**Background**

People who build and repair their own small FPV drones fly them indoors and through tight gaps, where they hit walls, floors and ceilings daily. They need a caged frame for a quadcopter with 2.5-inch propellers. It is sold as a kit through drone shops, and the builder adds the electronics. We also specify a matching set of motors, battery and flight board. Broken outer parts are bought as spares.

**Goals**

- A flat wall, floor or ceiling, met from any side, must not reach the propellers.
- Ready to fly, it weighs less than 250 g, the limit of the lightest legal class.
- It flies for 0.07 h (about 4 minutes) on a 14.8 V supply at an average of 110 W.
- It lands by dropping the last 50 mm onto its cage, and the battery must not be struck.
- The battery is changed by hand, with the cage in place.
- The camera can be set from level to 30° up.

**Constraints**

- At most 230 mm across and 100 mm high, over everything.
- Propellers: 63.5 mm across. Motors: four M2 threads on a 9 or 12 mm circle.
- Flight board: 33 mm square, M2 screws on a 25.5 mm square.
- Video unit (DJI O3): 32.5 x 30.5 x 14.5 mm, M1.6 threads on a 25.5 mm square. Its camera is 20 mm wide with M2 threads in its sides, and its antenna has a 4 mm stem.
- Dry use, indoors and out, with dust and grit.
- 2,000 kits a year. It is a middle-priced product: tools must pay for themselves at that number.
- The maker cuts sheet and moulds plastics. It has no carbon-fibre laminate and can't print rubber-like plastics.

---

**What the brief asks of the structure**

Lift is a small load. Four rotors giving an estimated 650 g put 1.6 N on each arm. Contact sizes the frame:

- Landing: I take 270 g, or 2.65 N. If the cage may spring 12 mm, it absorbs 2.65 x (50 + 12) = 164 N mm. That means 2 x 164 / 12 = 27 N, and at least 2.3 N/mm.
- Wall: I check the arms for 25 N on one corner of the cage.

**Rotors, cage and stack**

1. **A closed cage.** A ring round each propeller would be narrower, but it leaves the blades open to a ceiling or a roll. Two shallow domes close the top and bottom.

2. **Wheelbase 117 mm.** The blades run at the height of the video unit's holder, and 117 leaves about 3 mm between blade tips and its corner uprights. At 110 they would touch. Neighbouring discs pass by 19.2 mm.

3. **Cage 195.5 mm over the bumpers.** Blade tips reach 90.3 mm from the axis. The dome ribs stand 4 mm outside them and the bumpers reach 97.8 mm. The rotors sit near the equator, where the cage is widest.

4. **Battery below, video above.** On top of the video holder, the pack and its strap would reach 52.6 mm above the plate, and the upper pole ring ends at 51. Below the plate there are 31.5 mm to the floor. Pad, pack, skid and strap take 1.5 + 16 + 1 + 1 = 19.5 mm, which leaves the 12 mm of spring. This calls for a long, flat pack, 76 x 29 x 16 mm. Its diagonal is 81 mm, so it passes through the 93 mm lower pole ring.

**Pieces that take the knocks**

5. **One X plate, 2.5 mm of 7075-T6.** At an arm's root, 25 N on the bumper gives 25 x 70.5 / 7.8 mm³ = 226 MPa, against a yield near 500. This ignores the help of the domes. Polycarbonate arms of equal stiffness would be about 7.8 mm thick. Carbon laminate would save some 10 g, but the shop has none.

6. **Four guards instead of one ring.** Each polycarbonate guard has a hub under the motor pad, two struts and a bumper. One small tool makes all four, and a broken corner is replaced alone. The motor screws also clamp the guard to the plate, so it needs no others there. At 0.15 N m each screw pulls about 375 N. Bare heads would press the slotted hub with about 70 MPa; an aluminium washer under all four lowers that to 13.

7. **Two identical domes.** They are moulded in polycarbonate with 2 mm walls. Eight M1.6 screws hold each one, and upper and lower screws share a brass insert in the guards.

8. **Soft mounts.** Camera, antenna and video unit sit in TPU, which gives in a knock. Two 2 mm aluminium strips across the struts carry camera and antenna. Their screw heads stay about 3 mm below the blades.

**Drive and supply**

9. **Motors.** A 1404 motor of 4,600 rpm/V gives 0.0021 N m per ampere.

| Per rotor | Torque, N m |
|---|---|
| Full throttle, 8.5 A | 0.018 |
| Hover, 0.018 x 270 / 650 | 0.007 |
| Motor, lasting (estimate) | 0.012 |
| Motor, peak at 12.85 A | 0.027 |

Full throttle is therefore for bursts only. The propeller sits directly on the motor, whose two ball bearings carry it. At 1.6 N of lift the arm's root sees about 6 MPa.

10. **Battery and board.** 110 W for 0.07 h is 7.7 Wh. Using 80% of the charge, that is 0.65 Ah at 14.8 V. The peak is 4 x 12.85 + 1.3 = 53 A; the 95 C pack gives 61 A and the XT60 plug 60 A. Each speed controller is rated at 20 A.

11. **Camera tilt.** Two pivot screws and two screws in arc slots squeeze the cheeks onto the camera. Even with its 8.3 g acting 10 mm off the axis, friction has to hold only 0.8 N mm at rest, but about 10 in the 50 mm landing, where some 33 N act on 2.65 N of weight. Whether the soft cheeks still grip that well after creeping isn't shown. The slots' ends are the stops, at 0° and 30°.

12. **Leads out of the blades.** Phase leads are tied along the arms. The camera lead runs down a post and under a strut. The video harness loops out to the upper pole ring and back to a cleat on the video holder. No free length may reach a blade.

**Making 2,000 a year**

- Plate and strips: routed from sheet, which needs no dedicated tool.
- Domes and guards: injection-moulded polycarbonate. Every dome cell opens along the draw, so the dome needs no slides.
- Three mounts: injection-moulded TPU, with slides for the side holes and the video unit's room.
- Washers: stamped. Battery pad and skid: cut on steel-rule dies.
- Bought: motors, propellers, electronics, battery, strap, posts, inserts, ties and screws. The screws have dry locking patches, because liquid thread lock would crack the polycarbonate.

**Assembly, from the plate outwards**

1. Melt the inserts into the guards. At each corner, set the guard on its pegs, then add washer, motor and screws.
2. Stick on the battery pad and thread the strap while the plate is bare.
3. Fit the flight board on its grommets. Solder and tie the motor and power leads.
4. Add the posts, then the video unit in its holder.
5. Build up the camera and antenna strips and bolt them to the struts. Plug in and tie the leads.
6. Fit the propellers, the lower dome, then the upper dome. Tie the harness to the upper ring.
7. Put the battery in through the lower ring, close the strap through the skid and plug it in.

For service, one dome can be changed alone. To change a guard, the lower dome comes off first, and the guard's motor, strip and upper dome screws come out. At the front right guard the camera lead's tie is cut too. The harness tie is cut whenever the upper dome comes off.

**Check against the brief**

| Target | Verdict |
|---|---|
| 230 mm across | Met: 206 over the screw lugs, which leaves 12 on each side for a wider cage |
| 100 mm high | Met: 85, or 86 over the harness tie, which leaves 7 for deepening each dome |
| Under 250 g | Missed. I budgeted 240, but the pieces add up to about 270: battery set 77, video set 39, motors and propellers 40, board 9, plate and strips 26, cage 40, mounts 10, screws, leads and the rest 30. Thinner sections in plate, cage and mounts, and titanium screws, must save at least 22 g, plus all that the wider, deeper cage and any larger pack add; what each can spare has to be worked out, at some cost in stiffness and price. A finished craft must then be weighed, as 22 g leaves hardly a gram to spare |
| 0.07 h at 110 W | To be tested: the energy suffices for 110 W with none to spare, but the extra mass raises the power. If the lightened craft still draws more, the pack must grow in proportion, and in length only: the lower ring passes up to 88 mm, while thickness would cost spring |
| Flat surfaces miss the propellers | Met in light contact; missed in hard bumps, which can push a rib into the blades |
| 50 mm drop | To be tested: at an estimated 3.3 N/mm the cage springs about 10 of its 12 mm. Made thinner and wider it will spring further, so both domes must be deeper; drop tests have to set by how much |
| Battery changed by hand, cage on | Met for room: the pack's 81 mm diagonal passes the 93 mm ring. Closing the strap through the skid inside the cage is to be tested |
| Camera 0 to 30° | Met for range: the arc slots span 30° from level. The hold in landings has to be tested before release, with the screws long tightened |
| Given interfaces | Met: M2 slots for 9 to 12 mm circles, M2 and M1.6 holes on 25.5 mm squares, 30.8 x 14.7 mm of room across the video unit, 20 mm between the camera's cheeks and a 3.8 mm grip on the 4 mm stem |
| Middle price, tools that pay | Not costed: the pieces and five moulds must be priced at 2,000 kits a year before any tool is ordered |

Weak spots, all still open:

- A hard bump can push a rib through the 4 mm gap into the blades. The cage must stand further out; bump tests of the lightened cage have to set the gap, and it costs grams.
- From a drop of about 80 mm the battery strap meets the floor. I estimate that the cage reaches 0.6 of yield at 35 N on a pole ring or 25 N on a bumper, so a real crash breaks parts. A dented lithium pack can catch fire, and no skid that fits can prevent the dent: a fall from 2 m brings 2.65 x 2,000 = 5,300 N mm, and the cage takes about 240. The kit's instructions must therefore tell the builder to check the pack after every crash, and never to charge or fly a dented or swollen one. The client has yet to say whether a warning is enough.
- The lens stands 2.6 mm beyond the front lugs, and about 4 mm when tilted. The antenna stands 10 mm beyond the rear ones. Both can touch a wall first, so the wider cage must cover them or they must move in.
- The motors are open to grit, which the brief expects; only their bearings are shielded. Runs in dust must show that they last, or another motor be specified.

**Too heavy, and too close round the blades**

None of these changes is in the model that follows. No kit may be sold before weight, gap and spring are put right, the flight test has settled the pack, and the other open points above are closed.

design.py (build123d, millimetres) builds the pieces and their assembly, and ends with product, the parts list, where each made piece names the folder of its shop programs. Its other words: bodies: what moves as one, the first standing still; joins: how the copies of a body hold; joints: a tree, each at 0 in the pose drawn; holds_by: the pair that keeps a setting, or hand, or load; stops: copies that meet at the end of a range; cables: drawn only; order: each copy with the way it comes from, and how far; show: about six seconds of the product at work; in_place: wound, tied or threaded where it sits; yearly: how many are made in a year; spec: the ratings, loads, sizes and flows of such a product; drives: what moves each axis; balances: it walks, flies, swims or balances. Part 1 of 2:

FILE: design.py
"""O3, a caged 2.5-inch FPV quadcopter. The camera looks along -x; the lower pole ring stands on the floor."""
import math

from build123d import *


WHEELBASE = 117
CAGE_D = 195.5
EQUATOR = 42.5  # height of the cage's middle plane
DRAFT = 1
MOTOR_XY = WHEELBASE / 2 / math.sqrt(2)
QUARTERS = (0, 90, 180, 270)
M2_CLEAR, M16_CLEAR = 2.2, 1.8

# X plate
PLATE_TOP = 34
PLATE_T = 2.5
PLATE_UNDER = PLATE_TOP - PLATE_T
PLATE_CENTRE = 42
PLATE_BLEND = 3
ARM_W = 7.5
PAD_D = 18
PAD_BORE = 5
MOTOR_CIRCLES = (9, 12)  # the two motor standards, M2
BOARD_SQUARE = 25.5  # whoop flight board standard, M2
HOLE_SQUARES = (20, BOARD_SQUARE, 32)
DIAMOND_SLOT = (18, 18.6)  # the board square turned 45 degrees, from the centre
STRAP_SLOT = (19, 3)
STRAP_SLOT_AT = 14.5
POST_AT = (21.3, 8.4)
POST_EAR_D = 5.4
SINK_D = 4.5  # ISO 10642 M2: no head stands out over the battery
DOWEL_AT, DOWEL_D, DOWEL_H, DOWEL_HOLE = 6.3, 2.1, 1.1, 1.3  # two pegs of each guard enter blind holes under its pad
TONGUE_X, TONGUE_W, TONGUE_END = 9, 8, 36.5  # carries the power plug
TIE_SLOT = (4.6, 2)

# Dome, with heights from the equator
DOME_WALL = 2
CAP_R = 199  # inner sphere
CAP_APEX = 46.1
KNEE_R = 4
SKIRT_LEAN = 8
POLE_ID, POLE_OD = 93, 100.5
POLE_T, POLE_BEVEL, POLE_BLEND = 2.2, 0.6, 2.5
RING_AT = 71.5
RING_D = 22.8  # centre line
RIB_W = 1.75  # at the height of the pole; the draft widens it towards the rim
RIB_DRAFT = 0.6
TIE_ON_RING, TIE_ON_POLE = 136, 17.5  # where a short rib meets each ring, in degrees
CELL_R = 1.8
RIBS_MEET = 97  # two long ribs cross on this radius, at a node
NODES = 8
NODE_ANGLE = 180 / NODES
NODE_R = 96.3
LUG_R = 100.7
LUG_D = 4.6
LUG_T = 1.5
PEG_D, PEG_L = 1.8, 1.8

# Guard, with heights from the equator
RIM_HALF = 3  # the seats of the two domes
RIM_INSERT_D = 2.6  # M1.6, heat-set, from seat to seat
BUMPER_HALF = 3.5
BUMPER_IN, BUMPER_WALL = 94.6, 1.8
SEAT_NOTCH = 7.6
BUMPER_RIB_HALF = 1
BUMPER_SPAN = 46
STRUT_AT = 36.5
STRUT_W = 5.4
STRUT_T = 2.5
STRUT_UNDER = -BUMPER_RIB_HALF
STRUT_TOP = EQUATOR + STRUT_UNDER + STRUT_T
HUB_T = 3  # a motor screw then enters 2.5 and stays off the windings
HUB_TOP = PLATE_UNDER - EQUATOR
WASHER, WASHER_R, WASHER_T, WASHER_BORE, WASHER_PLAY = 14, 5, 1, 3.5, 0.1  # sunk in the hub
FOOT_UNDER = HUB_TOP - STRUT_T
RISER = (55.5, 60.5)  # foot and head of its underside
RISER_T, RISER_R = 2, 4
STRUT_SLOTS = ((49.4, 53.6), (67.5, 86))
STRUT_SLOT_W = 2.3
STRUT_MARK_AT, STRUT_MARK_D, STRUT_MARK_DEEP = 64.5, 2.8, 0.3
LUG_WEB = 3.4
STRUT_BLEND = 1
SOCKET_D, SOCKET_BORE = 4, 2

# Strips
STRIP_T = 2
STRIP_TOP = STRUT_TOP + STRIP_T
CAMERA_STRIP_X = -73
CAMERA_STRIP_W, CAMERA_STRIP_BOW, CAMERA_STRIP_EYE = 3.8, 2.6, 6
CAMERA_PAD = (3.7, 32)  # behind its screws, and long
STRIP_BLEND = 1.2
CAMERA_PAD_X = -0.7  # from the strip's end holes
CAMERA_SCREW_Y = 12
ANTENNA_STRIP_X = 69.5
ANTENNA_STRIP_W, ANTENNA_STRIP_BOW = 5, 5.2

# Camera, 20 mm standard, and its mount; sizes from the tilt axis
CAMERA_AT = (-86.5, 0, 29)
CAMERA_W, CAMERA_H = 20, 19.5
CAMERA_BACK, CAMERA_FRONT, CAMERA_NOSE = 9.8, 9, 11.4
CAMERA_EDGE = 0.8
LENS_D, GLASS_D = 12.5, 9.5
CAMERA_SEAM = 0.4
BOOT_D, BOOT_L = 3, 1.5  # where its lead leaves
CAMERA_THREAD = 3.6
CAMERA_TILT = 30
CHEEK_T, CHEEK_SEAT, CHEEK_BORE = 3.4, 2, 4.4  # the pivot screw's head is sunk
CHEEK_DRAFT = 0.5
MOUNT_TOP = STRUT_TOP - CAMERA_AT[2]
MOUNT_SCREW_X = CAMERA_STRIP_X + CAMERA_PAD_X - CAMERA_AT[0]
MOUNT_BACK = MOUNT_SCREW_X + 3.2
MOUNT_POST_H, MOUNT_POST_W, MOUNT_BRIDGE_T = 7, 4.8, 3
CHEEK_SHOULDER, CHEEK_NOSE, CHEEK_CHIN = 2, (-8, 4), -4.5
MOUNT_BRIDGE_FRONT = 6.4
LOCK_AT = 6  # a second screw runs in an arc slot whose ends stop the tilt

# Antenna and its holder; x runs along the stem
ANTENNA_AT = (ANTENNA_STRIP_X - ANTENNA_STRIP_BOW, 0, 36.5)
ANTENNA_RISE = 30
STEM_D, STEM_END = 4, -17.5
SLEEVE_D, SLEEVE = 10, (-1, 23)
SLEEVE_GRIP, GRIP_L, SLEEVE_PLAY = 0.2, 6, 0.1  # only the inner end grips, so the stem slides with about 30 N
NECK_D, NECK_L = 7.5, 3.5
HEAD_D, HEAD_L = 16.5, 17
FLUTE, FLUTE_TURN = (7, 3, 0.6), 18  # four round the head
HEAD_SEAM = 3
SEAT_H = STRUT_TOP - ANTENNA_AT[2]
SEAT_BLOCK = (10.8, 16, 9.3)
SEAT_EDGES = (-2.55, 2.75)  # the lips before and behind the bowed strip
TAB_EYE, TAB_ANGLE, TAB_L = (23.5, -19.3), -43.5, 23
TAB_W, TAB_T, TAB_EYE_D, TAB_HOLE = 4.2, 3, 8.8, 3
TAB_FLAT = 3.4  # the eye is flat along the tab's outer edge and at its end
INSERT_D, INSERT_L, INSERT_HOLE = 3, 3, 2.7  # heat-set

# Video unit and its holder; heights from the holder's underside
POST_D, POST_H = 3.5, 16
HOLDER_Z = PLATE_TOP + POST_H
UNIT = (32.5, 30.5, 14.5)
UNIT_SQUARE = 25.5  # M1.6
UNIT_THREAD = 3
FLOOR_T, EAR_D = 2.5, 6
FLOOR_GAP = (19, 25)
SIDE_IN, SIDE_T = 15.4, 2
RAIL_L, RAIL_H, RAIL_LIP, RAIL_R = 36.5, 4, 1.7, 1.5
SIDE_WINDOW_L = 25
BAR_AT, BAR_W, BAR_T = 6.3, 3, 2
BAR_UNDER = FLOOR_T + UNIT[2] + 0.2
HOLDER_H = BAR_UNDER + BAR_T + 0.4
CLEAT_T, CLEAT_W, CLEAT_H = 2.4, 5.4, 10  # the harness and the antenna leads are tied to it
HARNESS_PITCH = 1.25
HARNESS_MOUTH = (7 * HARNESS_PITCH, 2.6)
HARNESS_GRIP = 0.04
SOCKET_DEEP, PLUG_OUT = 3, 2
KEY_AT, KEY_W, KEY_H = 2, 1.6, 0.6  # a rib along each flat plug, off its middle
HARNESS_Z = 10.5  # above the unit's underside
CAMERA_MOUTH, CAMERA_PLUG_Z = (7, 2.2), 3.5
ANTENNA_PLUG_D, ANTENNA_PLUG_GRIP, ANTENNA_PLUG_Y = 2, 0.01, (-7, -10)
HARNESS_D, COAX_D, CAMERA_LEAD_D = 0.8, 1, 1.7

# Motor 1404 with nine slots and twelve magnets
MOTOR_D, MOTOR_SEAT, MOTOR_H = 18.5, 13.5, 17.5
MOTOR_BASE_D, MOTOR_BASE_T, MOTOR_TUBE_D, MOTOR_TUBE_H = 15.7, 3, 5.2, 9.8
STATOR_D, STACK_Z, STACK_H, TEETH, POLES = 14, 4.7, 4, 9, 12
AIR_GAP, MAGNET_T = 0.2, 1
MAGNET_Z, MAGNET_H = STACK_Z - 0.5, STACK_H + 1
FLUX_RING_ID = STATOR_D + 2 * (AIR_GAP + MAGNET_T)
BELL_SPIGOT = 0.5  # its wall, and its depth in the flux ring
SHAFT_D = 1.5
BEARING_D, BEARING_W = 4, 2  # 681X ZZ
BEARING_Z = (1, MOTOR_TUBE_H - BEARING_W)

# Propeller 2.5 x 2 inch, T-mount standard
PROP_PITCH, BLADES = 50.8, 3
PROP_HUB_D, PROP_HUB_H, PROP_SCREWS = 9.6, 5, 5
BLADE = [(3.9, 4.2, 1.4, 2.5), (8, 5.6, 1.1, 2.8), (13, 7.2, 0.9, 3.3), (19, 7.4, 0.8, 4), (25, 6.2, 0.7, 4.6), (29.5, 4.2, 0.6, 4.8), (31.7, 2, 0.5, 4.9)]  # radius, chord, thickness, height
BLADE_STEEPEST = 36

# Flight board
BOARD, BOARD_T, BOARD_HOLE = 33, 1.4, 3
BOARD_Z = PLATE_TOP + 4
GROMMET_D, GROMMET_H = 4.6, 6.6
PAD_EDGE = 15.3
PHASE_PADS = (5.6, 7.5, 9.4)
USB_OVERHANG = 1.5  # the plug's grip clears the phase leads
USB_MOUTH, USB_SHELL, USB_TONGUE = (8.34, 2.56, 6.2), 0.3, (6.69, 0.7, 4.45)  # USB type C standard
POWER_PAD, POWER_TAB = (2.6, 19.2), (9.4, 21.5)
BOARD_SOCKET_X, BOARD_SOCKET_Z = 16.25, 1.9
CAPACITOR_D, CAPACITOR_L = 6.3, 11
TIE_AT, TIE_W, TIE_T = 35, 2.5, 1
TIE_HEAD = (4.7, 5, 3.6)
PHASE_D, POWER_D = 1.2, 3.4  # 24 and 14 AWG
LEAD_BEND = 11

# Battery
BATTERY = (76, 29, 16)  # a long, flat pack: the cage springs 12 before anything under it meets the floor
CUSHION, CUSHION_R = (36, 20, 1.5), 3
BATTERY_TOP = PLATE_UNDER - CUSHION[2]
BATTERY_UNDER = BATTERY_TOP - BATTERY[2]
STRAP_W, STRAP_T = 15, 1
BUCKLE = (19, 2, 6)
SKID_T, SKID_R, SKID_WEB = 1, 3, 3
SKID_SLOT_AT = (BATTERY[1] + STRAP_SLOT[1]) / 2  # the strap pulls on the inner edges of its slots
PLUG, PLUG_BEVEL, PLUG_WALL = (8, 16), 2.4, 1  # XT60 standard
PLUG_BODY, SOCKET_BODY, PLUG_NOSE = 18, 8, 7.5
PIN_D, PIN_PITCH = 3.5, 7.2
PLUG_AT = (TONGUE_X + TONGUE_W / 2, 34, PLATE_UNDER - PLUG[1] / 2)  # the battery's half has 15 free on each side, to be pinched

CAP_SCREWS = {1.6: (3, 1.5), 2: (3.8, 1.5)}  # ISO 4762: head, key
LOCK_NUT = (4, 1.6, 2.2)  # M2: flats, height of the hexagon, height with the nylon ring
NUT_FLANGE = (5.4, 0.5)
BASE = (Align.CENTER, Align.CENTER, Align.MIN)
FLIP = Rot(180, 0, 0)


def polar(radius, angle):
    return Vector(radius * math.cos(math.radians(angle)), radius * math.sin(math.radians(angle)))


def lean(height, angle=DRAFT):
    return height * math.tan(math.radians(angle))


def bar(start, end, width):
    """Outline of a straight bar between two points."""
    start, end = Vector(start), Vector(end)
    side = (end - start).normalized().cross(Vector(0, 0, width / 2))
    return Face(Wire.make_polygon([start + side, end + side, end - side, start - side]))


def inside_corners(sketch):
    """Corners at which the material fills more than half of a small circle."""
    face = sketch.faces()[0]
    return [v for v in face.vertices() if sum(face.is_inside(Vector(v) + polar(0.05, a)) for a in range(3, 360, 15)) > 12]


def plate_outline():
    with BuildSketch() as outline:
        Rectangle(PLATE_CENTRE, PLATE_CENTRE)
        for angle in (45, -45):
            Rectangle(WHEELBASE, ARM_W, rotation=angle)
        with GridLocations(2 * MOTOR_XY, 2 * MOTOR_XY, 2, 2):
            Circle(PAD_D / 2)
        with GridLocations(2 * POST_AT[0], 2 * POST_AT[1], 2, 2):
            Circle(POST_EAR_D / 2)
        fillet(inside_corners(outline), PLATE_BLEND)
        with Locations((TONGUE_X, 0)):
            RectangleRounded(TONGUE_W, TONGUE_END, STRIP_BLEND, align=(Align.CENTER, Align.MIN))
        fillet([v for v in inside_corners(outline) if abs(v.X - TONGUE_X) < TONGUE_W / 2 + 0.1 and v.Y > 0], STRIP_BLEND)
    return outline.sketch


def motor_openings():
    """A bore for the shaft's end, and a cross of slots that takes both motor standards."""
    with BuildSketch() as openings:
        Circle(PAD_BORE / 2)
        with PolarLocations(sum(MOTOR_CIRCLES) / 4, 4):
            SlotCenterToCenter((MOTOR_CIRCLES[1] - MOTOR_CIRCLES[0]) / 2, M2_CLEAR)
    return openings.sketch


POSTS = GridLocations(2 * POST_AT[0], 2 * POST_AT[1], 2, 2).local_locations
BOARD_SCREWS = GridLocations(BOARD_SQUARE, BOARD_SQUARE, 2, 2).local_locations
DOWELS = [Vector(MOTOR_XY, MOTOR_XY) + polar(DOWEL_AT, angle) for angle in (135, -45)]
TIE_SLOT_AT = (TONGUE_X, PLUG_AT[1] - (PLUG[0] + TIE_SLOT[1]) / 2)


def make_x_plate():
    """Carries the motors, the electronics and the battery."""
    openings = motor_openings()
    with BuildPart() as plate:
        extrude(plate_outline(), amount=PLATE_T)
        with BuildSketch():
            with GridLocations(2 * MOTOR_XY, 2 * MOTOR_XY, 2, 2):
                add(openings)
            for square in HOLE_SQUARES:
                with GridLocations(square, square, 2, 2):
                    Circle(M2_CLEAR / 2)
            with GridLocations(2 * POST_AT[0], 2 * POST_AT[1], 2, 2):
                Circle(M2_CLEAR / 2)
            with PolarLocations(sum(DIAMOND_SLOT) / 2, 4):
                SlotCenterToCenter(DIAMOND_SLOT[1] - DIAMOND_SLOT[0], M2_CLEAR)
            with PolarLocations(STRAP_SLOT_AT, 4):
                SlotOverall(*STRAP_SLOT, rotation=90)
            with Locations(TIE_SLOT_AT):
                SlotOverall(*TIE_SLOT)
        extrude(amount=PLATE_T, mode=Mode.SUBTRACT)
        with Locations(*[place * FLIP for place in (*POSTS, *BOARD_SCREWS)]):
            CounterSinkHole(M2_CLEAR / 2, SINK_D / 2, PLATE_T, 90)
        with PolarLocations(0, 4), Locations(*DOWELS):
            Hole(M2_CLEAR / 2, DOWEL_HOLE)
    return plate.part


STRIP_ENDS = [(0, STRUT_AT), (0, -STRUT_AT)]
CAMERA_STRIP_HOLES = [*STRIP_ENDS, (CAMERA_PAD_X, CAMERA_SCREW_Y), (CAMERA_PAD_X, -CAMERA_SCREW_Y)]
ANTENNA_STRIP_HOLES = [*STRIP_ENDS, (-ANTENNA_STRIP_BOW, 0)]


def camera_strip_outline():
    half, back, end = CAMERA_STRIP_W / 2, CAMERA_PAD_X + CAMERA_PAD[0], CAMERA_PAD[1] / 2
    side = [(-CAMERA_STRIP_BOW - half, end), (-half, STRUT_AT), (half, STRUT_AT), (-CAMERA_STRIP_BOW + half, end), (back, end)]
    with BuildSketch() as outline:
        Polygon(*side[::-1], *[(x, -y) for x, y in side], align=None)
        fillet(outline.vertices().group_by(Axis.X)[-1], 2)
        with Locations(*STRIP_ENDS):
            Circle(CAMERA_STRIP_EYE / 2)
        fillet(inside_corners(outline), STRIP_BLEND)
    return outline.sketch


def antenna_strip_outline():
    with BuildSketch() as outline:
        SlotArc(Edge.make_three_point_arc(STRIP_ENDS[0], (-ANTENNA_STRIP_BOW, 0), STRIP_ENDS[1]), ANTENNA_STRIP_W)
    return outline.sketch


def make_camera_strip():
    """Bridges the two front struts."""
    with BuildPart() as strip:
        extrude(camera_strip_outline(), amount=STRIP_T, dir=(0, 0, 1))
        with Locations(*CAMERA_STRIP_HOLES):
            Hole(M2_CLEAR / 2)
    return strip.part


def make_antenna_strip():
    """Bridges the two rear struts."""
    with BuildPart() as strip:
        extrude(antenna_strip_outline(), amount=STRIP_T, dir=(0, 0, 1))
        with Locations(*ANTENNA_STRIP_HOLES):
            Hole(M2_CLEAR / 2)
    return strip.part


def dome_section(wall):
    """Half section of the room under a dome, grown by wall: a spherical cap, a knee and a leaning skirt."""
    foot = NODE_R - DOME_WALL / 2 + wall
    with BuildSketch() as section:
        with Locations((0, CAP_APEX - CAP_R)):
            Circle(CAP_R + wall)
        Polygon((0, RIM_HALF), (foot, RIM_HALF), (foot - lean(EQUATOR - RIM_HALF, SKIRT_LEAN), EQUATOR), (0, EQUATOR), align=None, mode=Mode.INTERSECT)
        fillet(section.vertices().sort_by(Axis.X)[-2], KNEE_R + wall)
        top, root = (POLE_OD / 2 - POLE_BEVEL, POLE_OD / 2 + POLE_BLEND) if wall else (POLE_ID / 2, POLE_ID / 2 + 0.1)
        Polygon((0, EQUATOR - POLE_T), (root, EQUATOR - POLE_T), (top, EQUATOR), (0, EQUATOR), align=None)
    return Plane.XZ * section.sketch


def dome_cells():
    """The cells between rings and ribs, in plan."""
    centre = Vector(RING_AT, 0)
    with BuildSketch() as cells:
        Circle(LUG_R)
        Circle(POLE_OD / 2, mode=Mode.SUBTRACT)
        with PolarLocations(0, NODES):
            with Locations(centre):
                Circle((RING_D + RIB_W) / 2, mode=Mode.SUBTRACT)
            for side in (1, -1):
                node = polar(RIBS_MEET, side * NODE_ANGLE)
                add(bar(centre + polar(RING_D / 2, side * TIE_ON_RING), polar((POLE_ID + POLE_OD) / 4, side * TIE_ON_POLE), RIB_W), mode=Mode.SUBTRACT)
                add(bar(centre, node + (node - centre).normalized() * 7, RIB_W), mode=Mode.SUBTRACT)
        with PolarLocations(0, 4, 45):
            add(bar(centre, (LUG_R + RIB_W, 0), RIB_W), mode=Mode.SUBTRACT)
        fillet([v for v in cells.vertices() if Vector(v).length < RING_AT + RING_D and abs(v.X * v.Y) > 0.01], CELL_R)
        with PolarLocations(RING_AT, NODES):
            Circle((RING_D - RIB_W) / 2)
    return [cell for cell in cells.faces() if cell.area > 50]


LUGS = PolarLocations(LUG_R, NODES, NODE_ANGLE).local_locations


def make_dome():
    """One half of the cage; the other is the same piece turned over."""
    with BuildPart() as dome:
        revolve(dome_section(DOME_WALL), Axis.Z)
        revolve(dome_section(0), Axis.Z, mode=Mode.SUBTRACT)
        cells = extrude(dome_cells(), amount=EQUATOR, taper=RIB_DRAFT, mode=Mode.PRIVATE)
        with Locations(Location((0, 0, EQUATOR + 0.5), (180, 0, 0))):
            add(cells, mode=Mode.SUBTRACT)
        with BuildSketch(Plane.XY.offset(RIM_HALF)):
            with PolarLocations(0, NODES, NODE_ANGLE):
                add(bar((NODE_R, 0), (LUG_R, 0), LUG_D))
            with Locations(LUGS):
                Circle(LUG_D / 2)
                Circle(M16_CLEAR / 2, mode=Mode.SUBTRACT)
        extrude(amount=LUG_T)
        with BuildSketch(Plane.XY.offset(RIM_HALF)):  # pegs that seat the middle ribs in the bumpers
            with PolarLocations(NODE_R, 4, 45):
                Circle(PEG_D / 2)
        extrude(amount=-PEG_L, taper=3)
    return dome.part


def below_strut(rise, back):
    """Side view of all that lies below a strut's underside, moved up by rise and in by back."""
    with BuildSketch() as side:
        foot, head = (RISER[0] - back, FOOT_UNDER + rise), (RISER[1] - back, STRUT_UNDER + rise)
        Polygon((0, -EQUATOR), (WHEELBASE, -EQUATOR), (WHEELBASE, head[1]), head, foot, (0, foot[1]), align=None)
        for corner, radius in ((foot, RISER_R - back), (head, RISER_R - RISER_T + back)):
            fillet(side.vertices().sort_by_distance(corner)[0], radius)
    return Plane.XZ * side.sketch


def make_guard():
    """A hub under the motor pad, two cranked struts and the bumper; its origin is the centre of the cage."""
    diagonal = Plane((0, 0, 0), z_dir=(1, -1, 0))
    end = math.sqrt((BUMPER_IN + BUMPER_WALL / 2) ** 2 - STRUT_AT ** 2)
    spread = 2 * lean(STRUT_UNDER - FOOT_UNDER)
    with BuildPart() as strut:
        extrude(below_strut(STRUT_T, RISER_T), amount=2 * STRUT_AT, dir=(0, 1, 0))
        extrude(below_strut(0, 0), amount=2 * STRUT_AT, dir=(0, 1, 0), mode=Mode.SUBTRACT)
        with BuildSketch(Plane.XY.offset(FOOT_UNDER)):
            half = (STRUT_W + spread) / 2
            Polygon((MOTOR_XY - 2, STRUT_AT - half), (end + 1.3, STRUT_AT - half), (end - 1.1, STRUT_AT + half), (MOTOR_XY - 2, STRUT_AT + half), align=None)
        extrude(amount=RIM_HALF - FOOT_UNDER, taper=DRAFT, mode=Mode.INTERSECT)
        for (start, stop), under in zip(STRUT_SLOTS, (FOOT_UNDER, STRUT_UNDER)):
            with BuildSketch(Plane.XY.offset(under)):
                with Locations(((start + stop) / 2, STRUT_AT)):
                    SlotOverall(stop - start, STRUT_SLOT_W)
            extrude(amount=2 * STRUT_T, mode=Mode.SUBTRACT)
        with Locations((STRUT_MARK_AT, STRUT_AT, STRUT_UNDER + STRUT_T)):
            Hole(STRUT_MARK_D / 2, STRUT_MARK_DEEP)
    with BuildPart() as guard:
        add(strut.part)
        mirror(about=diagonal)
        hub = Pos(MOTOR_XY, MOTOR_XY, HUB_TOP - HUB_T)
        with Locations(hub):
            Cylinder(PAD_D / 2, HUB_T, align=BASE)
        extrude(hub * motor_openings(), amount=HUB_T, mode=Mode.SUBTRACT)
        with BuildSketch(hub):
            RectangleRounded(WASHER + 2 * WASHER_PLAY, WASHER + 2 * WASHER_PLAY, WASHER_R + WASHER_PLAY, rotation=45)
        extrude(amount=WASHER_T, mode=Mode.SUBTRACT)
        with Locations((0, 0, HUB_TOP)), Locations(*DOWELS):
            Cylinder(DOWEL_D / 2, DOWEL_H, align=BASE)
        chamfer([edge for edge in guard.edges().filter_by(GeomType.CIRCLE) if abs(edge.arc_center.Z - HUB_TOP - DOWEL_H) < 0.01 and edge.radius < DOWEL_D], 0.3)
        with BuildSketch(Plane.XZ.rotated((0, 0, 45 - BUMPER_SPAN / 2))):
            out, slope = BUMPER_IN + BUMPER_WALL, lean(BUMPER_HALF - STRUT_UNDER, 2 * DRAFT)
            Polygon((BUMPER_IN + slope, -BUMPER_HALF), (out - slope, -BUMPER_HALF), (out, -BUMPER_RIB_HALF), (CAGE_D / 2, -BUMPER_RIB_HALF), (CAGE_D / 2 - slope, BUMPER_RIB_HALF),
                    (out, BUMPER_RIB_HALF), (out - slope, BUMPER_HALF), (BUMPER_IN + slope, BUMPER_HALF), (BUMPER_IN, STRUT_UNDER), align=None)
        revolve(axis=Axis.Z, revolution_arc=BUMPER_SPAN)
        flank = STRUT_AT + STRUT_W / 2
        root = (MOTOR_XY + math.sqrt((PAD_D / 2) ** 2 - (MOTOR_XY - flank) ** 2), flank)  # where a strut leaves the hub
        fillet([min(guard.edges(), key=lambda edge: (edge @ 0.5 - Vector(*at, FOOT_UNDER + STRUT_T / 2)).length) for at in (root, root[::-1])], STRUT_BLEND)
        with Locations((0, 0, BUMPER_HALF), (0, 0, -BUMPER_HALF)), PolarLocations(NODE_R, 3, NODE_ANGLE, 3 * NODE_ANGLE):  # notches for the feet of the domes
            Box(2 * SEAT_NOTCH, SEAT_NOTCH, 2 * (BUMPER_HALF - RIM_HALF), mode=Mode.SUBTRACT)
        with BuildSketch(Plane.XY.offset(STRUT_UNDER)) as bosses:
            with PolarLocations(0, 2, NODE_ANGLE, 4 * NODE_ANGLE):
                add(bar((BUMPER_IN + BUMPER_WALL / 2, 0), (LUG_R, 0), LUG_WEB))
                with Locations((LUG_R, 0)):
                    Circle(LUG_D / 2)
            with PolarLocations(NODE_R, 3, NODE_ANGLE, 3 * NODE_ANGLE):
                Circle(SOCKET_D / 2)
        for reach in (RIM_HALF, -RIM_HALF):
            extrude(bosses.sketch, amount=abs(reach - STRUT_UNDER), dir=(0, 0, reach), taper=DRAFT)
        with Locations(LUGS[:2]):
            Hole(RIM_INSERT_D / 2, 2 * RIM_HALF)
        with Locations(polar(NODE_R, 45)):
            Hole(SOCKET_BORE / 2, 2 * RIM_HALF)
    return guard.part


def make_hub_washer():
    """Spreads the four motor screws over the hub: at 0.15 N m each they press the polycarbonate with 13 MPa. Its slots take both motor standards"""
    with BuildPart() as washer:
        with BuildSketch():
            RectangleRounded(WASHER, WASHER, WASHER_R)
            Circle(WASHER_BORE / 2, mode=Mode.SUBTRACT)
            with PolarLocations(MOTOR_CIRCLES[0], 4, 45):
                SlotCenterToCenter(MOTOR_CIRCLES[0], M2_CLEAR, mode=Mode.SUBTRACT)
        extrude(amount=WASHER_T)
    return washer.part


PIVOTS = [Rot(turn, 0, 0) * Pos(0, 0, CAMERA_W / 2 + CHEEK_SEAT) for turn in (90, -90)]
CAMERA_SCREWS = [Pos(0, 0, z) * pivot for z in (0, LOCK_AT) for pivot in PIVOTS]
CHEEK_RIDGE = [CHEEK_NOSE, (CHEEK_SHOULDER, MOUNT_TOP), (MOUNT_BACK, MOUNT_TOP)]


def cheek_openings(width, side, start):
    """The pivot hole and the arc slot of one cheek, drawn at start from the middle plane."""
    with BuildSketch(Plane.XZ.offset(-side * start)) as openings:
        Circle(width / 2)
        SlotArc(Edge.make_circle(LOCK_AT, start_angle=90 - CAMERA_TILT, end_angle=90), width)
    return openings.sketch


def make_camera_mount():
    """Two cheeks on a bridge; four screws squeeze them onto the camera. Its origin is on the tilt axis."""
    post_under, post_front = MOUNT_TOP - MOUNT_POST_H, 2 * MOUNT_SCREW_X - MOUNT_BACK
    inner = CAMERA_W / 2 - lean(MOUNT_TOP, CHEEK_DRAFT)
    with BuildPart() as mount:
        with BuildSketch(Plane.XZ) as side:
            Polygon(*CHEEK_RIDGE[::-1], (CHEEK_NOSE[0] + 0.5, CHEEK_CHIN + 3), (CHEEK_NOSE[0] + 3.5, CHEEK_CHIN), (4, CHEEK_CHIN), (post_front - 1, post_under - 5), (post_front - 0.5, post_under), (MOUNT_BACK - 0.2, post_under), align=None)
            fillet(side.vertices().group_by(Axis.Y)[0], 2)
        extrude(amount=-CAMERA_W)
        with BuildSketch(Plane.XY.offset(MOUNT_TOP)) as plan:
            outer = CAMERA_W / 2 + CHEEK_T + lean(MOUNT_TOP, CHEEK_DRAFT)
            Polygon((-CAMERA_NOSE, inner), (MOUNT_BACK + 1, inner), (MOUNT_BACK + 1, inner + MOUNT_POST_W), (post_front, inner + MOUNT_POST_W), (post_front - 3, outer), (-CAMERA_NOSE, outer), align=None)
        extrude(amount=MOUNT_TOP - CHEEK_CHIN + 1, dir=(0, 0, -1), taper=CHEEK_DRAFT, mode=Mode.INTERSECT)
        mirror(about=Plane.XZ)
        with BuildSketch(Plane.XZ):  # the bridge
            under, slope = MOUNT_TOP - MOUNT_BRIDGE_T, 0.2 * MOUNT_BRIDGE_T / MOUNT_POST_H
            Polygon((MOUNT_BRIDGE_FRONT, MOUNT_TOP), (MOUNT_BRIDGE_FRONT + slope, under), (MOUNT_BACK - slope, under), (MOUNT_BACK, MOUNT_TOP), align=None)
        extrude(amount=CAMERA_SCREW_Y, both=True)
        with Locations((MOUNT_SCREW_X, CAMERA_SCREW_Y, MOUNT_TOP), (MOUNT_SCREW_X, -CAMERA_SCREW_Y, MOUNT_TOP)):
            Hole(M2_CLEAR / 2, MOUNT_POST_H)
        for side in (1, -1):
            for width, start in ((M2_CLEAR, 0), (CHEEK_BORE, CAMERA_W / 2 + CHEEK_SEAT)):
                extrude(cheek_openings(width, side, start), amount=CAMERA_W, dir=(0, side, 0), mode=Mode.SUBTRACT)
    return mount.part


SEAT = Plane(Plane.XY.rotated((0, ANTENNA_RISE, 0)).offset(SEAT_H).location)  # the underside of the strip, seen from the stem


def strip_channel(length):
    """The room of the antenna strip between the holder's two lips."""
    with BuildPart() as channel:
        with Locations(SEAT * Pos(sum(SEAT_EDGES) / 2, -SEAT_BLOCK[1] / 2, 0)):
            Box(SEAT_EDGES[1] - SEAT_EDGES[0], length, 2 * STRIP_T, align=(Align.CENTER, Align.MIN, Align.MIN))
    return channel.part


def sleeve_bore(beyond):
    """The stem's way: a lead-in, a free length and the band that grips."""
    grip, free, band = (STEM_D - SLEEVE_GRIP) / 2, (STEM_D + SLEEVE_PLAY) / 2, SLEEVE[0] + GRIP_L
    with BuildPart() as bore:
        with BuildSketch():
            Polygon((SLEEVE[0] - 1, 0), (SLEEVE[1] + beyond, 0), (SLEEVE[1] + beyond, free + 0.7), (SLEEVE[1], free + 0.7), (SLEEVE[1] - 0.5, free + lean(SLEEVE[1] - band, DRAFT / 2)),
                    (band + 1, free), (band, grip), (SLEEVE[0] - 1, grip), align=None)
        revolve(axis=Axis.X)
    return bore.part


def antenna_holder_moulding():
    """A sleeve that grips the stem, a seat whose two lips stop it swivelling on the strip, and a tab for a receiver aerial."""
    with BuildPart() as holder:
        with BuildSketch():
            with Locations((SLEEVE[0] + SEAT_BLOCK[0] / 2, 0)):
                RectangleRounded(*SEAT_BLOCK[:2], 1)
        extrude(amount=SEAT_BLOCK[2], taper=DRAFT)
        with Locations(SEAT * Pos(0, 0, STRIP_T)):
            Box(SLEEVE[1], SEAT_BLOCK[1], SLEEVE_D, align=BASE, mode=Mode.SUBTRACT)
        add(strip_channel(SEAT_BLOCK[1]), mode=Mode.SUBTRACT)
        with BuildSketch(Plane.YZ.offset(SLEEVE[0])):
            Circle(SLEEVE_D / 2)
        extrude(amount=SLEEVE[1] - SLEEVE[0])
        with BuildSketch() as tab:
            with Locations(TAB_EYE):
                Circle(TAB_EYE_D / 2)
            for angle in (0, TAB_ANGLE):
                with Locations(Pos(TAB_EYE) * Rot(0, 0, angle) * Pos(0, -TAB_FLAT)):
                    Rectangle(TAB_EYE_D, TAB_EYE_D, align=(Align.CENTER, Align.MAX), mode=Mode.SUBTRACT)
            with Locations(Pos(TAB_EYE) * Rot(0, 0, TAB_ANGLE) * Pos(0, -TAB_FLAT)):
                Rectangle(TAB_L, TAB_W, align=(Align.MAX, Align.MIN))
            fillet(inside_corners(tab), 1.5)
            with Locations(TAB_EYE):
                Circle(TAB_HOLE / 2, mode=Mode.SUBTRACT)
        extrude(amount=TAB_T / 2, both=True)
        add(sleeve_bore(1), mode=Mode.SUBTRACT)
    return holder.part


def make_antenna_holder():
    """The moulding, with a hole drilled down into the bore for a threaded insert."""
    with BuildPart() as holder:
        add(antenna_holder_moulding())
        with Locations(SEAT):
            Cylinder(INSERT_HOLE / 2, SEAT_H, align=(Align.CENTER, Align.CENTER, Align.MAX), mode=Mode.SUBTRACT)
    return holder.part


UNIT_SCREWS = GridLocations(UNIT_SQUARE, UNIT_SQUARE, 2, 2).local_locations


def unit_pocket(front):
    """The room of the video unit, which slides in from the front, under the lips of the rails."""
    with BuildPart() as pocket:
        with BuildSketch(Plane.YZ.offset(RAIL_L / 2)):
            with Locations((0, FLOOR_T)):
                Trapezoid(2 * SIDE_IN + 2 * lean(UNIT[2], DRAFT / 2), BAR_UNDER - FLOOR_T, 90 + DRAFT / 2, align=(Align.CENTER, Align.MIN))
        extrude(amount=-RAIL_L / 2 - front)
    return pocket.part


def make_video_holder():
    """A cage round the video unit: a floor with four ears that stand on the posts, four uprights, two rails and two bars."""
    outside, upright = SIDE_IN + SIDE_T, (UNIT[0] - SIDE_WINDOW_L) / 2
    with BuildPart() as holder:
        with BuildSketch(Plane.XZ.offset(-outside)):
            with Locations((0, HOLDER_H - RAIL_H / 2)):
                RectangleRounded(RAIL_L, RAIL_H, RAIL_R)
        extrude(amount=SIDE_T + RAIL_LIP)
        fillet(holder.faces().sort_by(Axis.Y)[-1].edges().group_by(Axis.Z)[-1], 0.8)
        with BuildSketch(Plane.XY.offset(HOLDER_H - RAIL_H)):
            with Locations((0, outside - upright / 2)), GridLocations(SIDE_WINDOW_L + upright, 0, 2, 1):
                RectangleRounded(upright, upright, 0.8)
        extrude(amount=HOLDER_H - RAIL_H, dir=(0, 0, -1), taper=DRAFT / 2)
        mirror(about=Plane.XZ)
        with BuildSketch(Plane.XZ) as bars:
            with Locations((0, BAR_UNDER)), GridLocations(2 * BAR_AT, 0, 2, 1):
                Rectangle(BAR_W, BAR_T, align=(Align.CENTER, Align.MIN))
            fillet(bars.vertices().group_by(Axis.Y)[-1], 0.6)
        extrude(amount=SIDE_IN, both=True)
        with BuildSketch():
            RectangleRounded(UNIT[0] - 1, UNIT[1], 1)
            with GridLocations(0, 2 * POST_AT[1], 1, 2):
                SlotCenterToCenter(2 * POST_AT[0], EAR_D)
            Rectangle(RAIL_L / 2 + CLEAT_T, 2 * POST_AT[1], align=(Align.MIN, Align.CENTER))
            RectangleRounded(*FLOOR_GAP, 1.5, mode=Mode.SUBTRACT)
        extrude(amount=FLOOR_T)
        with BuildSketch(Plane.XY.offset(FLOOR_T)):
            with Locations((RAIL_L / 2, 0)):
                Rectangle(2 * CLEAT_T, CLEAT_W)
        extrude(amount=CLEAT_H - FLOOR_T, taper=DRAFT)
        add(unit_pocket(RAIL_L), mode=Mode.SUBTRACT)
        with Locations(POSTS):
            Hole(M2_CLEAR / 2, FLOOR_T)
        with Locations(UNIT_SCREWS):
            Hole(M16_CLEAR / 2, FLOOR_T)
    return holder.part


def make_battery_pad():
    """Cushions the battery and stops it sliding"""
    with BuildPart() as pad:
        with BuildSketch():
            RectangleRounded(*CUSHION[:2], CUSHION_R)
        extrude(amount=CUSHION[2])
    return pad.part


def skid_corners():
    """The battery's outline, with an ear on each side for the strap."""
    end, side, ear, tip = BATTERY[0] / 2, BATTERY[1] / 2, STRAP_SLOT[0] / 2 + SKID_WEB, SKID_SLOT_AT + STRAP_SLOT[1] / 2 + SKID_WEB
    half = [(end, side), (ear + tip - side, side), (ear, tip), (-ear, tip), (side - tip - ear, side), (-end, side)]
    return [*half, *[(-x, -y) for x, y in half]]


def make_battery_skid():
    """Hangs on the strap under the battery, keeps stones off the cells and spreads a hard landing over them"""
    with BuildPart() as skid:
        with BuildSketch() as outline:
            Polygon(*skid_corners(), align=None)
            fillet(outline.vertices(), SKID_R)
            with GridLocations(0, 2 * SKID_SLOT_AT, 1, 2):
                SlotOverall(*STRAP_SLOT, mode=Mode.SUBTRACT)
        extrude(amount=SKID_T)
    return skid.part


def keyed_section(mouth, grip=0):
    """Across a flat plug or its socket. The rib lets it in one way up only."""
    with BuildSketch() as section:
        Rectangle(mouth[0] + grip, mouth[1])
        with Locations((KEY_AT, mouth[1] / 2)):
            Rectangle(KEY_W, 2 * KEY_H)
    return Plane.YZ * section.sketch


HARNESS_SOCKET = Pos(UNIT[0] / 2, 0, HARNESS_Z)
CAMERA_SOCKET = Pos(-UNIT[0] / 2, 0, CAMERA_PLUG_Z) * Rot(0, 0, 180)
ANTENNA_SOCKETS = [Pos(UNIT[0] / 2, y, HARNESS_Z) for y in ANTENNA_PLUG_Y]


def make_video_unit():
    with BuildPart() as unit:
        with BuildSketch():
            RectangleRounded(*UNIT[:2], 2)
        extrude(amount=UNIT[2])
        chamfer(unit.edges().group_by(Axis.Z)[-1], 0.5)
        for side in (1, -1):  # cooling ribs
            with BuildSketch(Plane.XZ.offset(side * UNIT[1] / 2)):
                with Locations((0, UNIT[2] / 2 + 0.5)), GridLocations(2.4, 0, 8, 1):
                    SlotOverall(10, 1.1, rotation=115)
            extrude(amount=0.6, both=True, mode=Mode.SUBTRACT)
        with BuildSketch(Plane.XY.offset(UNIT[2])):  # cover of the camera plug, with its finger groove
            with Locations((-12.5, 0)):
                RectangleRounded(6, 24, 1)
                SlotOverall(15, 3, rotation=90, mode=Mode.SUBTRACT)
                SlotOverall(13, 1.2, rotation=90)
            with Locations((12.5, 9.5), (12.5, -9.5)):  # seams round the covers of the two rear corners
                RectangleRounded(6.5, 8, 1)
                RectangleRounded(5.5, 7, 0.5, mode=Mode.SUBTRACT)
        extrude(amount=-0.3, mode=Mode.SUBTRACT)
        for socket, mouth in ((HARNESS_SOCKET, HARNESS_MOUTH), (CAMERA_SOCKET, CAMERA_MOUTH)):
            extrude(socket * keyed_section(mouth), amount=SOCKET_DEEP, both=True, mode=Mode.SUBTRACT)
        with Locations(*[socket * Rot(0, 90, 0) for socket in ANTENNA_SOCKETS]):
            Hole(ANTENNA_PLUG_D / 2, SOCKET_DEEP)
        with Locations(UNIT_SCREWS):
            Hole(0.8, UNIT_THREAD)
    return unit.part


def make_flat_plug(mouth):
    """Its origin is in the socket's face; its lead leaves along +x."""
    with BuildPart() as plug:
        extrude(Pos(PLUG_OUT, 0, 0) * keyed_section(mouth, HARNESS_GRIP), amount=SOCKET_DEEP + PLUG_OUT, dir=(-1, 0, 0))
        chamfer(plug.faces().sort_by(Axis.X)[0].edges(), 0.2)
    return plug.part


def make_antenna_plug():
    """A round coaxial plug, pushed on."""
    with BuildPart() as plug:
        with BuildSketch(Plane.YZ.offset(-SOCKET_DEEP)):
            Circle((ANTENNA_PLUG_D + ANTENNA_PLUG_GRIP) / 2)
        extrude(amount=SOCKET_DEEP + PLUG_OUT)
        chamfer(plug.edges().filter_by(GeomType.CIRCLE), 0.2)
    return plug.part


def make_camera():
    """Its origin is on the tilt axis."""
    with BuildPart() as camera:
        for x, shrink, corner in ((-CAMERA_FRONT, 2.5, 3.6), (-CAMERA_FRONT / 2, 0, 3.4), (-1, 0, 2.5), (CAMERA_BACK, 0, 2.5)):
            with BuildSketch(Plane.YZ.offset(x)) as section:
                Rectangle(CAMERA_W - shrink, CAMERA_H - shrink)
                chamfer(section.vertices(), corner)
        loft(ruled=True)
        chamfer(camera.faces().sort_by(Axis.X)[-1].edges(), CAMERA_EDGE)
        with BuildSketch(Plane.YZ.offset(-2)):  # seam between the two shells
            Rectangle(2 * CAMERA_W, 2 * CAMERA_H)
            offset(section.sketch_local, -CAMERA_SEAM, mode=Mode.SUBTRACT)
        extrude(amount=CAMERA_SEAM, mode=Mode.SUBTRACT)
        with BuildSketch(Plane.YZ.offset(CAMERA_BACK)):
            Circle(BOOT_D / 2)
        extrude(amount=BOOT_L, taper=10)
        with BuildSketch(Plane.YZ.offset(-CAMERA_FRONT)):
            Circle(LENS_D / 2)
        extrude(amount=CAMERA_FRONT - CAMERA_NOSE)
        chamfer(camera.faces().sort_by(Axis.X)[0].edges(), 0.6)
        with Locations(Plane.YZ.offset(-CAMERA_NOSE)):
            Hole(GLASS_D / 2, 1.5)
        with Locations(CAMERA_SCREWS):
            Hole(1, CHEEK_SEAT + CAMERA_THREAD)
    return camera.part


def make_camera_lens():
    with BuildPart() as lens:
        with BuildSketch():
            with BuildLine():
                Polyline((-CAMERA_NOSE + 1, GLASS_D / 2), (-CAMERA_NOSE + 1.5, GLASS_D / 2), (-CAMERA_NOSE + 1.5, 0), (-CAMERA_NOSE, 0))
                TangentArc((-CAMERA_NOSE, 0), (-CAMERA_NOSE + 1, GLASS_D / 2), tangent=(0, 1))
            make_face()
        revolve(axis=Axis.X)
    return lens.part


def make_antenna():
    neck = SLEEVE[1] + NECK_L
    with BuildPart() as antenna:
        with BuildSketch() as section:
            Polygon((STEM_END, 0), (neck + HEAD_L, 0), (neck + HEAD_L, HEAD_D / 4), (neck + HEAD_L - 0.8, HEAD_D / 2 - 0.3), (neck + 1.2, HEAD_D / 2), (neck, HEAD_D / 2 - 1.2), (neck, NECK_D / 2 + 0.5),
                    (SLEEVE[1], NECK_D / 2), (SLEEVE[1], STEM_D / 2), (STEM_END + 0.5, STEM_D / 2), (STEM_END, STEM_D / 2 - 0.5), align=None)
            fillet(section.vertices().sort_by(Axis.X)[-3], 0.8)
        revolve(axis=Axis.X)
        for turn in QUARTERS:
            with BuildSketch(Plane.XY.rotated((turn + FLUTE_TURN, 0, 0)).offset(HEAD_D / 2 - FLUTE[2])):
                with Locations((neck + HEAD_L, 0)):
                    RectangleRounded(2 * FLUTE[0], FLUTE[1], 1)
            extrude(amount=FLUTE[2], mode=Mode.SUBTRACT)
        with BuildSketch(Plane.YZ.offset(neck + HEAD_SEAM)):
            Circle(HEAD_D)
            Circle(HEAD_D / 2 - 0.3, mode=Mode.SUBTRACT)
        extrude(amount=0.3, mode=Mode.SUBTRACT)
    return antenna.part


def ring(outside, inside, height, bottom=0):
    with BuildPart() as part:
        with BuildSketch(Plane.XY.offset(bottom)):
            Circle(outside / 2)
            Circle(inside / 2, mode=Mode.SUBTRACT)
        extrude(amount=height)
    return part.part


def make_motor_base():
    with BuildPart() as base:
        with BuildSketch():
            Circle(MOTOR_BASE_D / 2)
            with PolarLocations(MOTOR_BASE_D / 2, 4, 45):
                Circle(2.8, mode=Mode.SUBTRACT)
        extrude(amount=MOTOR_BASE_T)
        Cylinder(MOTOR_TUBE_D / 2, MOTOR_TUBE_H, align=BASE)
        Hole(BEARING_D / 2 - 0.4)
        Hole(BEARING_D / 2, BEARING_Z[0] + BEARING_W)
        with Locations((0, 0, MOTOR_TUBE_H)):
            Hole(BEARING_D / 2, BEARING_W)
        with PolarLocations(MOTOR_CIRCLES[0] / 2, 4):
            Hole(1, MOTOR_BASE_T)
    return base.part


def make_motor_stator():
    with BuildPart() as stator:
        with BuildSketch(Plane.XY.offset(STACK_Z)):
            Circle(STATOR_D / 2)
            Circle(STATOR_D / 2 - 0.6, mode=Mode.SUBTRACT)
            with PolarLocations(STATOR_D / 2, TEETH, 180 / TEETH):
                Rectangle(2, 1, mode=Mode.SUBTRACT)
            with PolarLocations(STATOR_D / 2 - 2.3, TEETH):
                Rectangle(4, 1.2)
            Circle(MOTOR_TUBE_D / 2 + 0.8)
            Circle(MOTOR_TUBE_D / 2, mode=Mode.SUBTRACT)
        extrude(amount=STACK_H)
    return stator.part


def make_motor_windings():
    with BuildPart() as windings:
        for tooth in range(TEETH):
            with BuildSketch(Plane.YZ.rotated((0, 0, tooth * 360 / TEETH)).offset(3.7)):
                with Locations((0, STACK_Z + STACK_H / 2)):
                    RectangleRounded(2.5, STACK_H + 2, 0.7)
                    Rectangle(1.2, STACK_H, mode=Mode.SUBTRACT)
            extrude(amount=2.5)
        add(ring(8.6, 7, 0.6, STACK_Z - 0.9))  # the wire from coil to coil
    return windings.part


def make_motor_bell():
    spigot, foot = FLUX_RING_ID / 2, MAGNET_Z + MAGNET_H
    with BuildPart() as bell:
        with BuildSketch(Plane.XZ):
            Polygon((SHAFT_D / 2, MOTOR_TUBE_H), (1.2, MOTOR_TUBE_H), (1.2, MOTOR_TUBE_H + 0.5), (4, MOTOR_TUBE_H + 0.5), (4, 11),
                    (spigot - BELL_SPIGOT, 10.6), (spigot - BELL_SPIGOT, foot), (spigot, foot), (spigot, foot + BELL_SPIGOT), (MOTOR_D / 2, foot + BELL_SPIGOT),
                    (MOTOR_D / 2, 11), (MOTOR_D / 2 - 1, 12), (4, 12.5), (4, MOTOR_SEAT), (SHAFT_D / 2, MOTOR_SEAT), align=None)
        revolve(axis=Axis.Z)
        with BuildSketch(Plane.XY.offset(MOTOR_SEAT)):
            with PolarLocations(6.1, 6, 30):
                RectangleRounded(2.8, 4.2, 1)
            with GridLocations(PROP_SCREWS, 0, 2, 1):
                Circle(1)
        extrude(amount=-4, mode=Mode.SUBTRACT)
    return bell.part


def make_motor_flux_ring():
    """The steel behind the magnets, which carries their flux from pole to pole"""
    with BuildPart() as flux_ring:
        add(ring(MOTOR_D, FLUX_RING_ID, MAGNET_H + BELL_SPIGOT, MAGNET_Z))
    return flux_ring.part


def make_motor_magnets():
    with BuildPart() as magnets:
        inside = STATOR_D + 2 * AIR_GAP
        add(ring(FLUX_RING_ID, inside, MAGNET_H, MAGNET_Z))
        with Locations((0, 0, STACK_Z + STACK_H / 2)), PolarLocations(inside / 2, POLES):
            Box(1.5 * MAGNET_T, 0.7, MAGNET_H, mode=Mode.SUBTRACT)
    return magnets.part


def make_motor_shaft():
    """With the retaining ring under the lower bearing."""
    with BuildPart() as shaft:
        with Locations((0, 0, 0.2)):
            Cylinder(SHAFT_D / 2, MOTOR_H - 0.2, align=BASE)
        chamfer(shaft.edges().group_by(Axis.Z)[-1], 0.3)
        add(ring(2.4, 1, 0.4, BEARING_Z[0] - 0.4))
    return shaft.part


def make_propeller(hand):
    """hand: 1 turns anticlockwise seen from above, -1 clockwise."""
    with BuildPart() as blade:
        for radius, chord, thickness, height in BLADE:
            angle = min(math.degrees(math.atan(PROP_PITCH / (2 * math.pi * radius))), BLADE_STEEPEST)
            with BuildSketch(Plane.YZ.shift_origin((0, 0, height)).offset(radius).rotated((hand * angle, 0, 0))):
                with BuildLine():
                    ThreePointArc((chord / 2, 0), (0, 0.75 * thickness), (-chord / 2, 0))
                    ThreePointArc((-chord / 2, 0), (0, -0.25 * thickness), (chord / 2, 0))
                make_face()
        loft()
    with BuildPart() as propeller:
        Cylinder(PROP_HUB_D / 2, PROP_HUB_H, align=BASE)
        with PolarLocations(0, BLADES):
            add(blade.part)
        Hole(SHAFT_D / 2)
        with GridLocations(PROP_SCREWS, 0, 2, 1):
            Hole(M2_CLEAR / 2)
    return propeller.part


def make_flight_board():
    """Flight controller on top, four speed controllers underneath."""
    with BuildPart() as board:
        with BuildSketch():
            RectangleRounded(BOARD, BOARD, 3)
            RectangleRounded(*POWER_TAB, 0.8, align=(Align.CENTER, Align.MIN))
            with Locations(BOARD_SCREWS):
                Circle(BOARD_HOLE / 2, mode=Mode.SUBTRACT)
        extrude(amount=BOARD_T)
        with Locations((0, 0, BOARD_T)):
            for x, y, size, height in [(0, -1, 7, 0.9), (-8, -3, 3, 0.9), (7.5, -6.5, 4, 2), (-12.5, 4, 4, 2), (7.5, 0, 3, 0.9), (-12.5, -4, 3, 0.9)]:  # processor, gyroscope, coils, regulators
                with Locations((x, y)):
                    Box(size, size, height, align=BASE)
            for side in (1, -1):  # solder pads of the phase leads
                with Locations(*[(way * x, side * PAD_EDGE) for x in PHASE_PADS for way in (1, -1)]):
                    Box(1.5, 2.2, 0.2, align=BASE)
            with Locations((0, POWER_PAD[1])), GridLocations(2 * POWER_PAD[0], 0, 2, 1):  # and of the battery leads
                Box(POWER_D, 4, 0.2, align=BASE)
        with Locations((0, 0, -0.45)):
            with GridLocations(3.7, 24, 6, 2):  # twelve half bridges
                Box(3, 3, 0.9)
            with GridLocations(12, 11, 2, 2):  # four gate drivers and their controllers
                Box(4, 4, 0.9)
            with GridLocations(24, 11, 2, 2):
                Box(3, 3, 0.9)
    return board.part


def make_usb_socket():
    """USB type C standard; its mouth looks along -y."""
    width, height, depth = USB_MOUTH
    mouth = Plane.XZ.shift_origin((0, 0, height / 2 + USB_SHELL))
    with BuildPart() as socket:
        with BuildSketch(mouth):
            RectangleRounded(width + 2 * USB_SHELL, height + 2 * USB_SHELL, 1.2)
        extrude(amount=-depth - 1.1)
        with BuildSketch(mouth):
            SlotOverall(width, height)
        extrude(amount=-depth, mode=Mode.SUBTRACT)
        with BuildSketch(mouth.offset(-depth)):
            Rectangle(*USB_TONGUE[:2])
        extrude(amount=USB_TONGUE[2])
    return socket.part


def make_harness_socket():
    """Its origin is in the middle of its mouth."""
    with BuildPart() as socket:
        with Locations((0, 0, -BOARD_SOCKET_Z)):
            Box(4.5, HARNESS_MOUTH[0] + 1.2, 2 * BOARD_SOCKET_Z + KEY_H, align=(Align.MAX, Align.CENTER, Align.MIN))
        extrude(keyed_section(HARNESS_MOUTH), amount=SOCKET_DEEP, both=True, mode=Mode.SUBTRACT)
    return socket.part


def make_capacitor():
    """Lies on the board, with its leads bent down at one end."""
    with BuildPart() as capacitor:
        with BuildSketch(Plane.YZ):
            with Locations((0, CAPACITOR_D / 2)):
                Circle(CAPACITOR_D / 2)
        extrude(amount=CAPACITOR_L / 2, both=True)
        fillet(capacitor.edges().filter_by(GeomType.CIRCLE), 0.5)
        with Locations((CAPACITOR_L / 2 + 0.2, 0)), GridLocations(0, 2.5, 1, 2):
            Box(1, 0.6, CAPACITOR_D / 2, align=BASE)
    return capacitor.part

def make_grommet():
    with BuildPart() as grommet:
        add(ring(GROMMET_D, 2, GROMMET_H))
        add(ring(GROMMET_D + 1, BOARD_HOLE, BOARD_T, BOARD_Z - PLATE_TOP), mode=Mode.SUBTRACT)
    return grommet.part


def both_sides(*half):
    return [*half, *[(-y, z) for y, z in half[::-1]]]


# What each tie is drawn round, from the side of its head
ARM_BUNDLE = both_sides((ARM_W / 2, 0), (ARM_W / 2, PLATE_T), (1.9 * PHASE_D, PLATE_T + PHASE_D + 0.1))
PLUG_BUNDLE = [(-PLUG[0] / 2, 0), (TONGUE_END - PLUG_AT[1], 0), *both_sides((PLUG[0] / 2, PLATE_T), (PLUG[0] / 2, PLATE_T + PLUG[1] - PLUG_BEVEL), (PLUG[0] / 2 - PLUG_BEVEL, PLATE_T + PLUG[1]))[:-1]]
CLEAT_BUNDLE = both_sides((CLEAT_T / 2 + COAX_D, 0), (CLEAT_T / 2 + COAX_D, CLEAT_W - 0.1))
POLE_BUNDLE = both_sides((1.4, 0), ((POLE_OD - POLE_ID) / 4 + 0.05, 1.7), ((POLE_OD - POLE_ID) / 4 + 0.05, 4.6))
POST_BUNDLE = both_sides((0.75, 0), (POST_D / 2, 1), (POST_D / 2, 2.5), (0.7, POST_D + CAMERA_LEAD_D + 0.1))
STRUT_BUNDLE = both_sides((0.5, 0), (0.9, 0.4), (0.9, CAMERA_LEAD_D + STRUT_T + 0.3))


def make_cable_tie(bundle):
    """Closed round a bundle that runs along x, with its head underneath."""
    with BuildPart() as tie:
        with BuildSketch(Plane.YZ):
            Polygon(*bundle, align=None)
            offset(amount=TIE_T)
            Polygon(*bundle, align=None, mode=Mode.SUBTRACT)
        extrude(amount=TIE_W / 2, both=True)
        Box(*TIE_HEAD, align=(Align.CENTER, Align.CENTER, Align.MAX))
        with Locations((0, 0, -TIE_T)):  # the window of the pawl
            Box(TIE_W, TIE_W, TIE_HEAD[2], align=(Align.CENTER, Align.CENTER, Align.MAX), mode=Mode.SUBTRACT)
    return tie.part


def make_battery():
    with BuildPart() as battery:
        Box(*BATTERY, align=(Align.CENTER, Align.CENTER, Align.MAX))
        fillet(battery.edges(), 2)
    return battery.part


def make_battery_strap():
    """Over the plate, down through two slots, and through the skid round the battery. Buckle and overlap lie at the side."""
    side, under = BATTERY[1] / 2, BATTERY_UNDER - SKID_T
    loop = both_sides((side, under), (side, PLATE_TOP))
    with BuildPart() as strap:
        with BuildSketch(Plane.YZ):
            Polygon(*loop, align=None)
            offset(amount=STRAP_T)
            Polygon(*loop, align=None, mode=Mode.SUBTRACT)
            with Locations((-side - STRAP_T, BATTERY_UNDER + 1)):
                Rectangle(STRAP_T, BATTERY[2] - BUCKLE[2], align=(Align.MAX, Align.MIN))
        extrude(amount=STRAP_W / 2, both=True)
        with Locations((0, -side - STRAP_T / 2, BATTERY_TOP)):
            Box(*BUCKLE, align=(Align.CENTER, Align.MAX, Align.MAX))
    return strap.part


def plug_section(inset):
    """Across an XT60: the two bevelled corners are on the minus side."""
    with BuildSketch() as section:
        Rectangle(PLUG[0] - 2 * inset, PLUG[1] - 2 * inset)
        chamfer(section.vertices().group_by(Axis.Y)[0], PLUG_BEVEL - inset / 2)
    return Plane.YZ * section.sketch


PINS = [Pos(0, 0, way * PIN_PITCH / 2) * Rot(0, 90, 0) for way in (1, -1)]


def make_power_plug():
    """The aircraft's half. Its pins stand inside a bevelled shroud, which takes the other half one way only; its leads leave upward."""
    with BuildPart() as plug:
        extrude(plug_section(0), amount=PLUG_BODY, dir=(-1, 0, 0))
        extrude(plug_section(PLUG_WALL), amount=PLUG_NOSE + 0.3, dir=(-1, 0, 0), mode=Mode.SUBTRACT)
        with Locations((-1, 0, 0)), Locations(*PINS):
            Cylinder(PIN_D / 2, PLUG_NOSE, align=(Align.CENTER, Align.CENTER, Align.MAX))
    return plug.part


def make_battery_plug():
    """The battery's half: a ribbed grip, and a bevelled nose with two sockets."""
    with BuildPart() as plug:
        extrude(plug_section(0.15), amount=SOCKET_BODY, dir=(1, 0, 0))
        extrude(plug_section(PLUG_WALL + 0.05), amount=PLUG_NOSE, dir=(-1, 0, 0))
        chamfer(plug.faces().sort_by(Axis.X)[0].edges(), 0.3)
        with Locations((SOCKET_BODY / 2, 0, 1)), GridLocations(2, PLUG[0], 3, 2):
            Box(0.8, 1, PLUG[1] / 2, mode=Mode.SUBTRACT)
        with Locations((-PLUG_NOSE, 0, 0)), Locations(*PINS):
            Hole(PIN_D / 2, PLUG_NOSE)
    return plug.part


def make_post():
    with BuildPart() as post:
        add(ring(POST_D, 2, POST_H))
        chamfer([e for e in post.edges().filter_by(GeomType.CIRCLE) if e.radius > 1.1], 0.2)
    return post.part


def make_cap_screw(thread, length):
    head, key = CAP_SCREWS[thread]
    with BuildPart() as screw:
        Cylinder(head / 2, thread, align=BASE)
        Cylinder(thread / 2, length, align=(Align.CENTER, Align.CENTER, Align.MAX))
        chamfer(screw.edges().group_by(Axis.Z)[0] + screw.edges().group_by(Axis.Z)[-1], 0.15)
        with BuildSketch(Plane.XY.offset(thread)):
            RegularPolygon(key / 2, 6, major_radius=False)
        extrude(amount=-0.55 * thread, mode=Mode.SUBTRACT)
    return screw.part


def make_sunk_screw(length):
    """ISO 10642 M2."""
    with BuildPart() as screw:
        with BuildSketch(Plane.XZ):
            Polygon((0, 0), (0, -length), (0.8, -length), (1, 0.2 - length), (1, -1.24), (2.24, 0), align=None)
        revolve(axis=Axis.Z)
        with BuildSketch():
            RegularPolygon(0.65, 6, major_radius=False)
        extrude(amount=-0.8, mode=Mode.SUBTRACT)
    return screw.part


def make_rim_screw():
    """Pan head, M1.6 x 4."""
    with BuildPart() as screw:
        Cylinder(1.6, 1.3, align=BASE)
        fillet(screw.edges().group_by(Axis.Z)[-1], 0.7)
        Cylinder(0.8, 4, align=(Align.CENTER, Align.CENTER, Align.MAX))
        with BuildSketch(Plane.XY.offset(1.3)):
            for angle in (0, 90):
                Rectangle(1.6, 0.4, rotation=angle)
        extrude(amount=-0.8, mode=Mode.SUBTRACT)
    return screw.part


def make_lock_nut(flanged=False):
    flats, hexagon, height = LOCK_NUT
    flange = NUT_FLANGE[1] if flanged else 0
    with BuildPart() as nut:
        with BuildSketch():
            RegularPolygon(flats / 2, 6, major_radius=False, rotation=30)
        extrude(amount=flange + hexagon)
        Cylinder(flats / 2 - 0.1, flange + height, align=BASE)
        fillet(nut.edges().group_by(Axis.Z)[-1], 0.3)
        if flanged:
            Cylinder(NUT_FLANGE[0] / 2, flange, align=BASE)
        Hole(1)
    return nut.part


# Places. The kit is completed with motors, propellers, a flight board and a battery
ROTORS = {"rear right rotor": -1, "front right rotor": 1, "front left rotor": -1, "rear left rotor": 1}  # with their hands, in the order of QUARTERS
MOTORS = [Rot(0, 0, turn) * Pos(MOTOR_XY, MOTOR_XY, PLATE_TOP) for turn in QUARTERS]
BELLS = [motor * Rot(0, 0, 225) for motor in MOTORS]
PROPELLERS = [bell * Pos(0, 0, MOTOR_SEAT) for bell in BELLS]
CAMERA = Pos(CAMERA_AT)
ANTENNA = Pos(ANTENNA_AT) * Rot(0, -ANTENNA_RISE, 0)
UNIT_Z = HOLDER_Z + FLOOR_T
BOARD_TOP = BOARD_Z + BOARD_T
STRIP_SCREWS = [Pos(x, y, STRIP_TOP) for x in (CAMERA_STRIP_X, ANTENNA_STRIP_X) for y in (STRUT_AT, -STRUT_AT)]
MOUNT_SCREWS = [Pos(CAMERA_STRIP_X + CAMERA_PAD_X, y, STRIP_TOP) for y in (CAMERA_SCREW_Y, -CAMERA_SCREW_Y)]
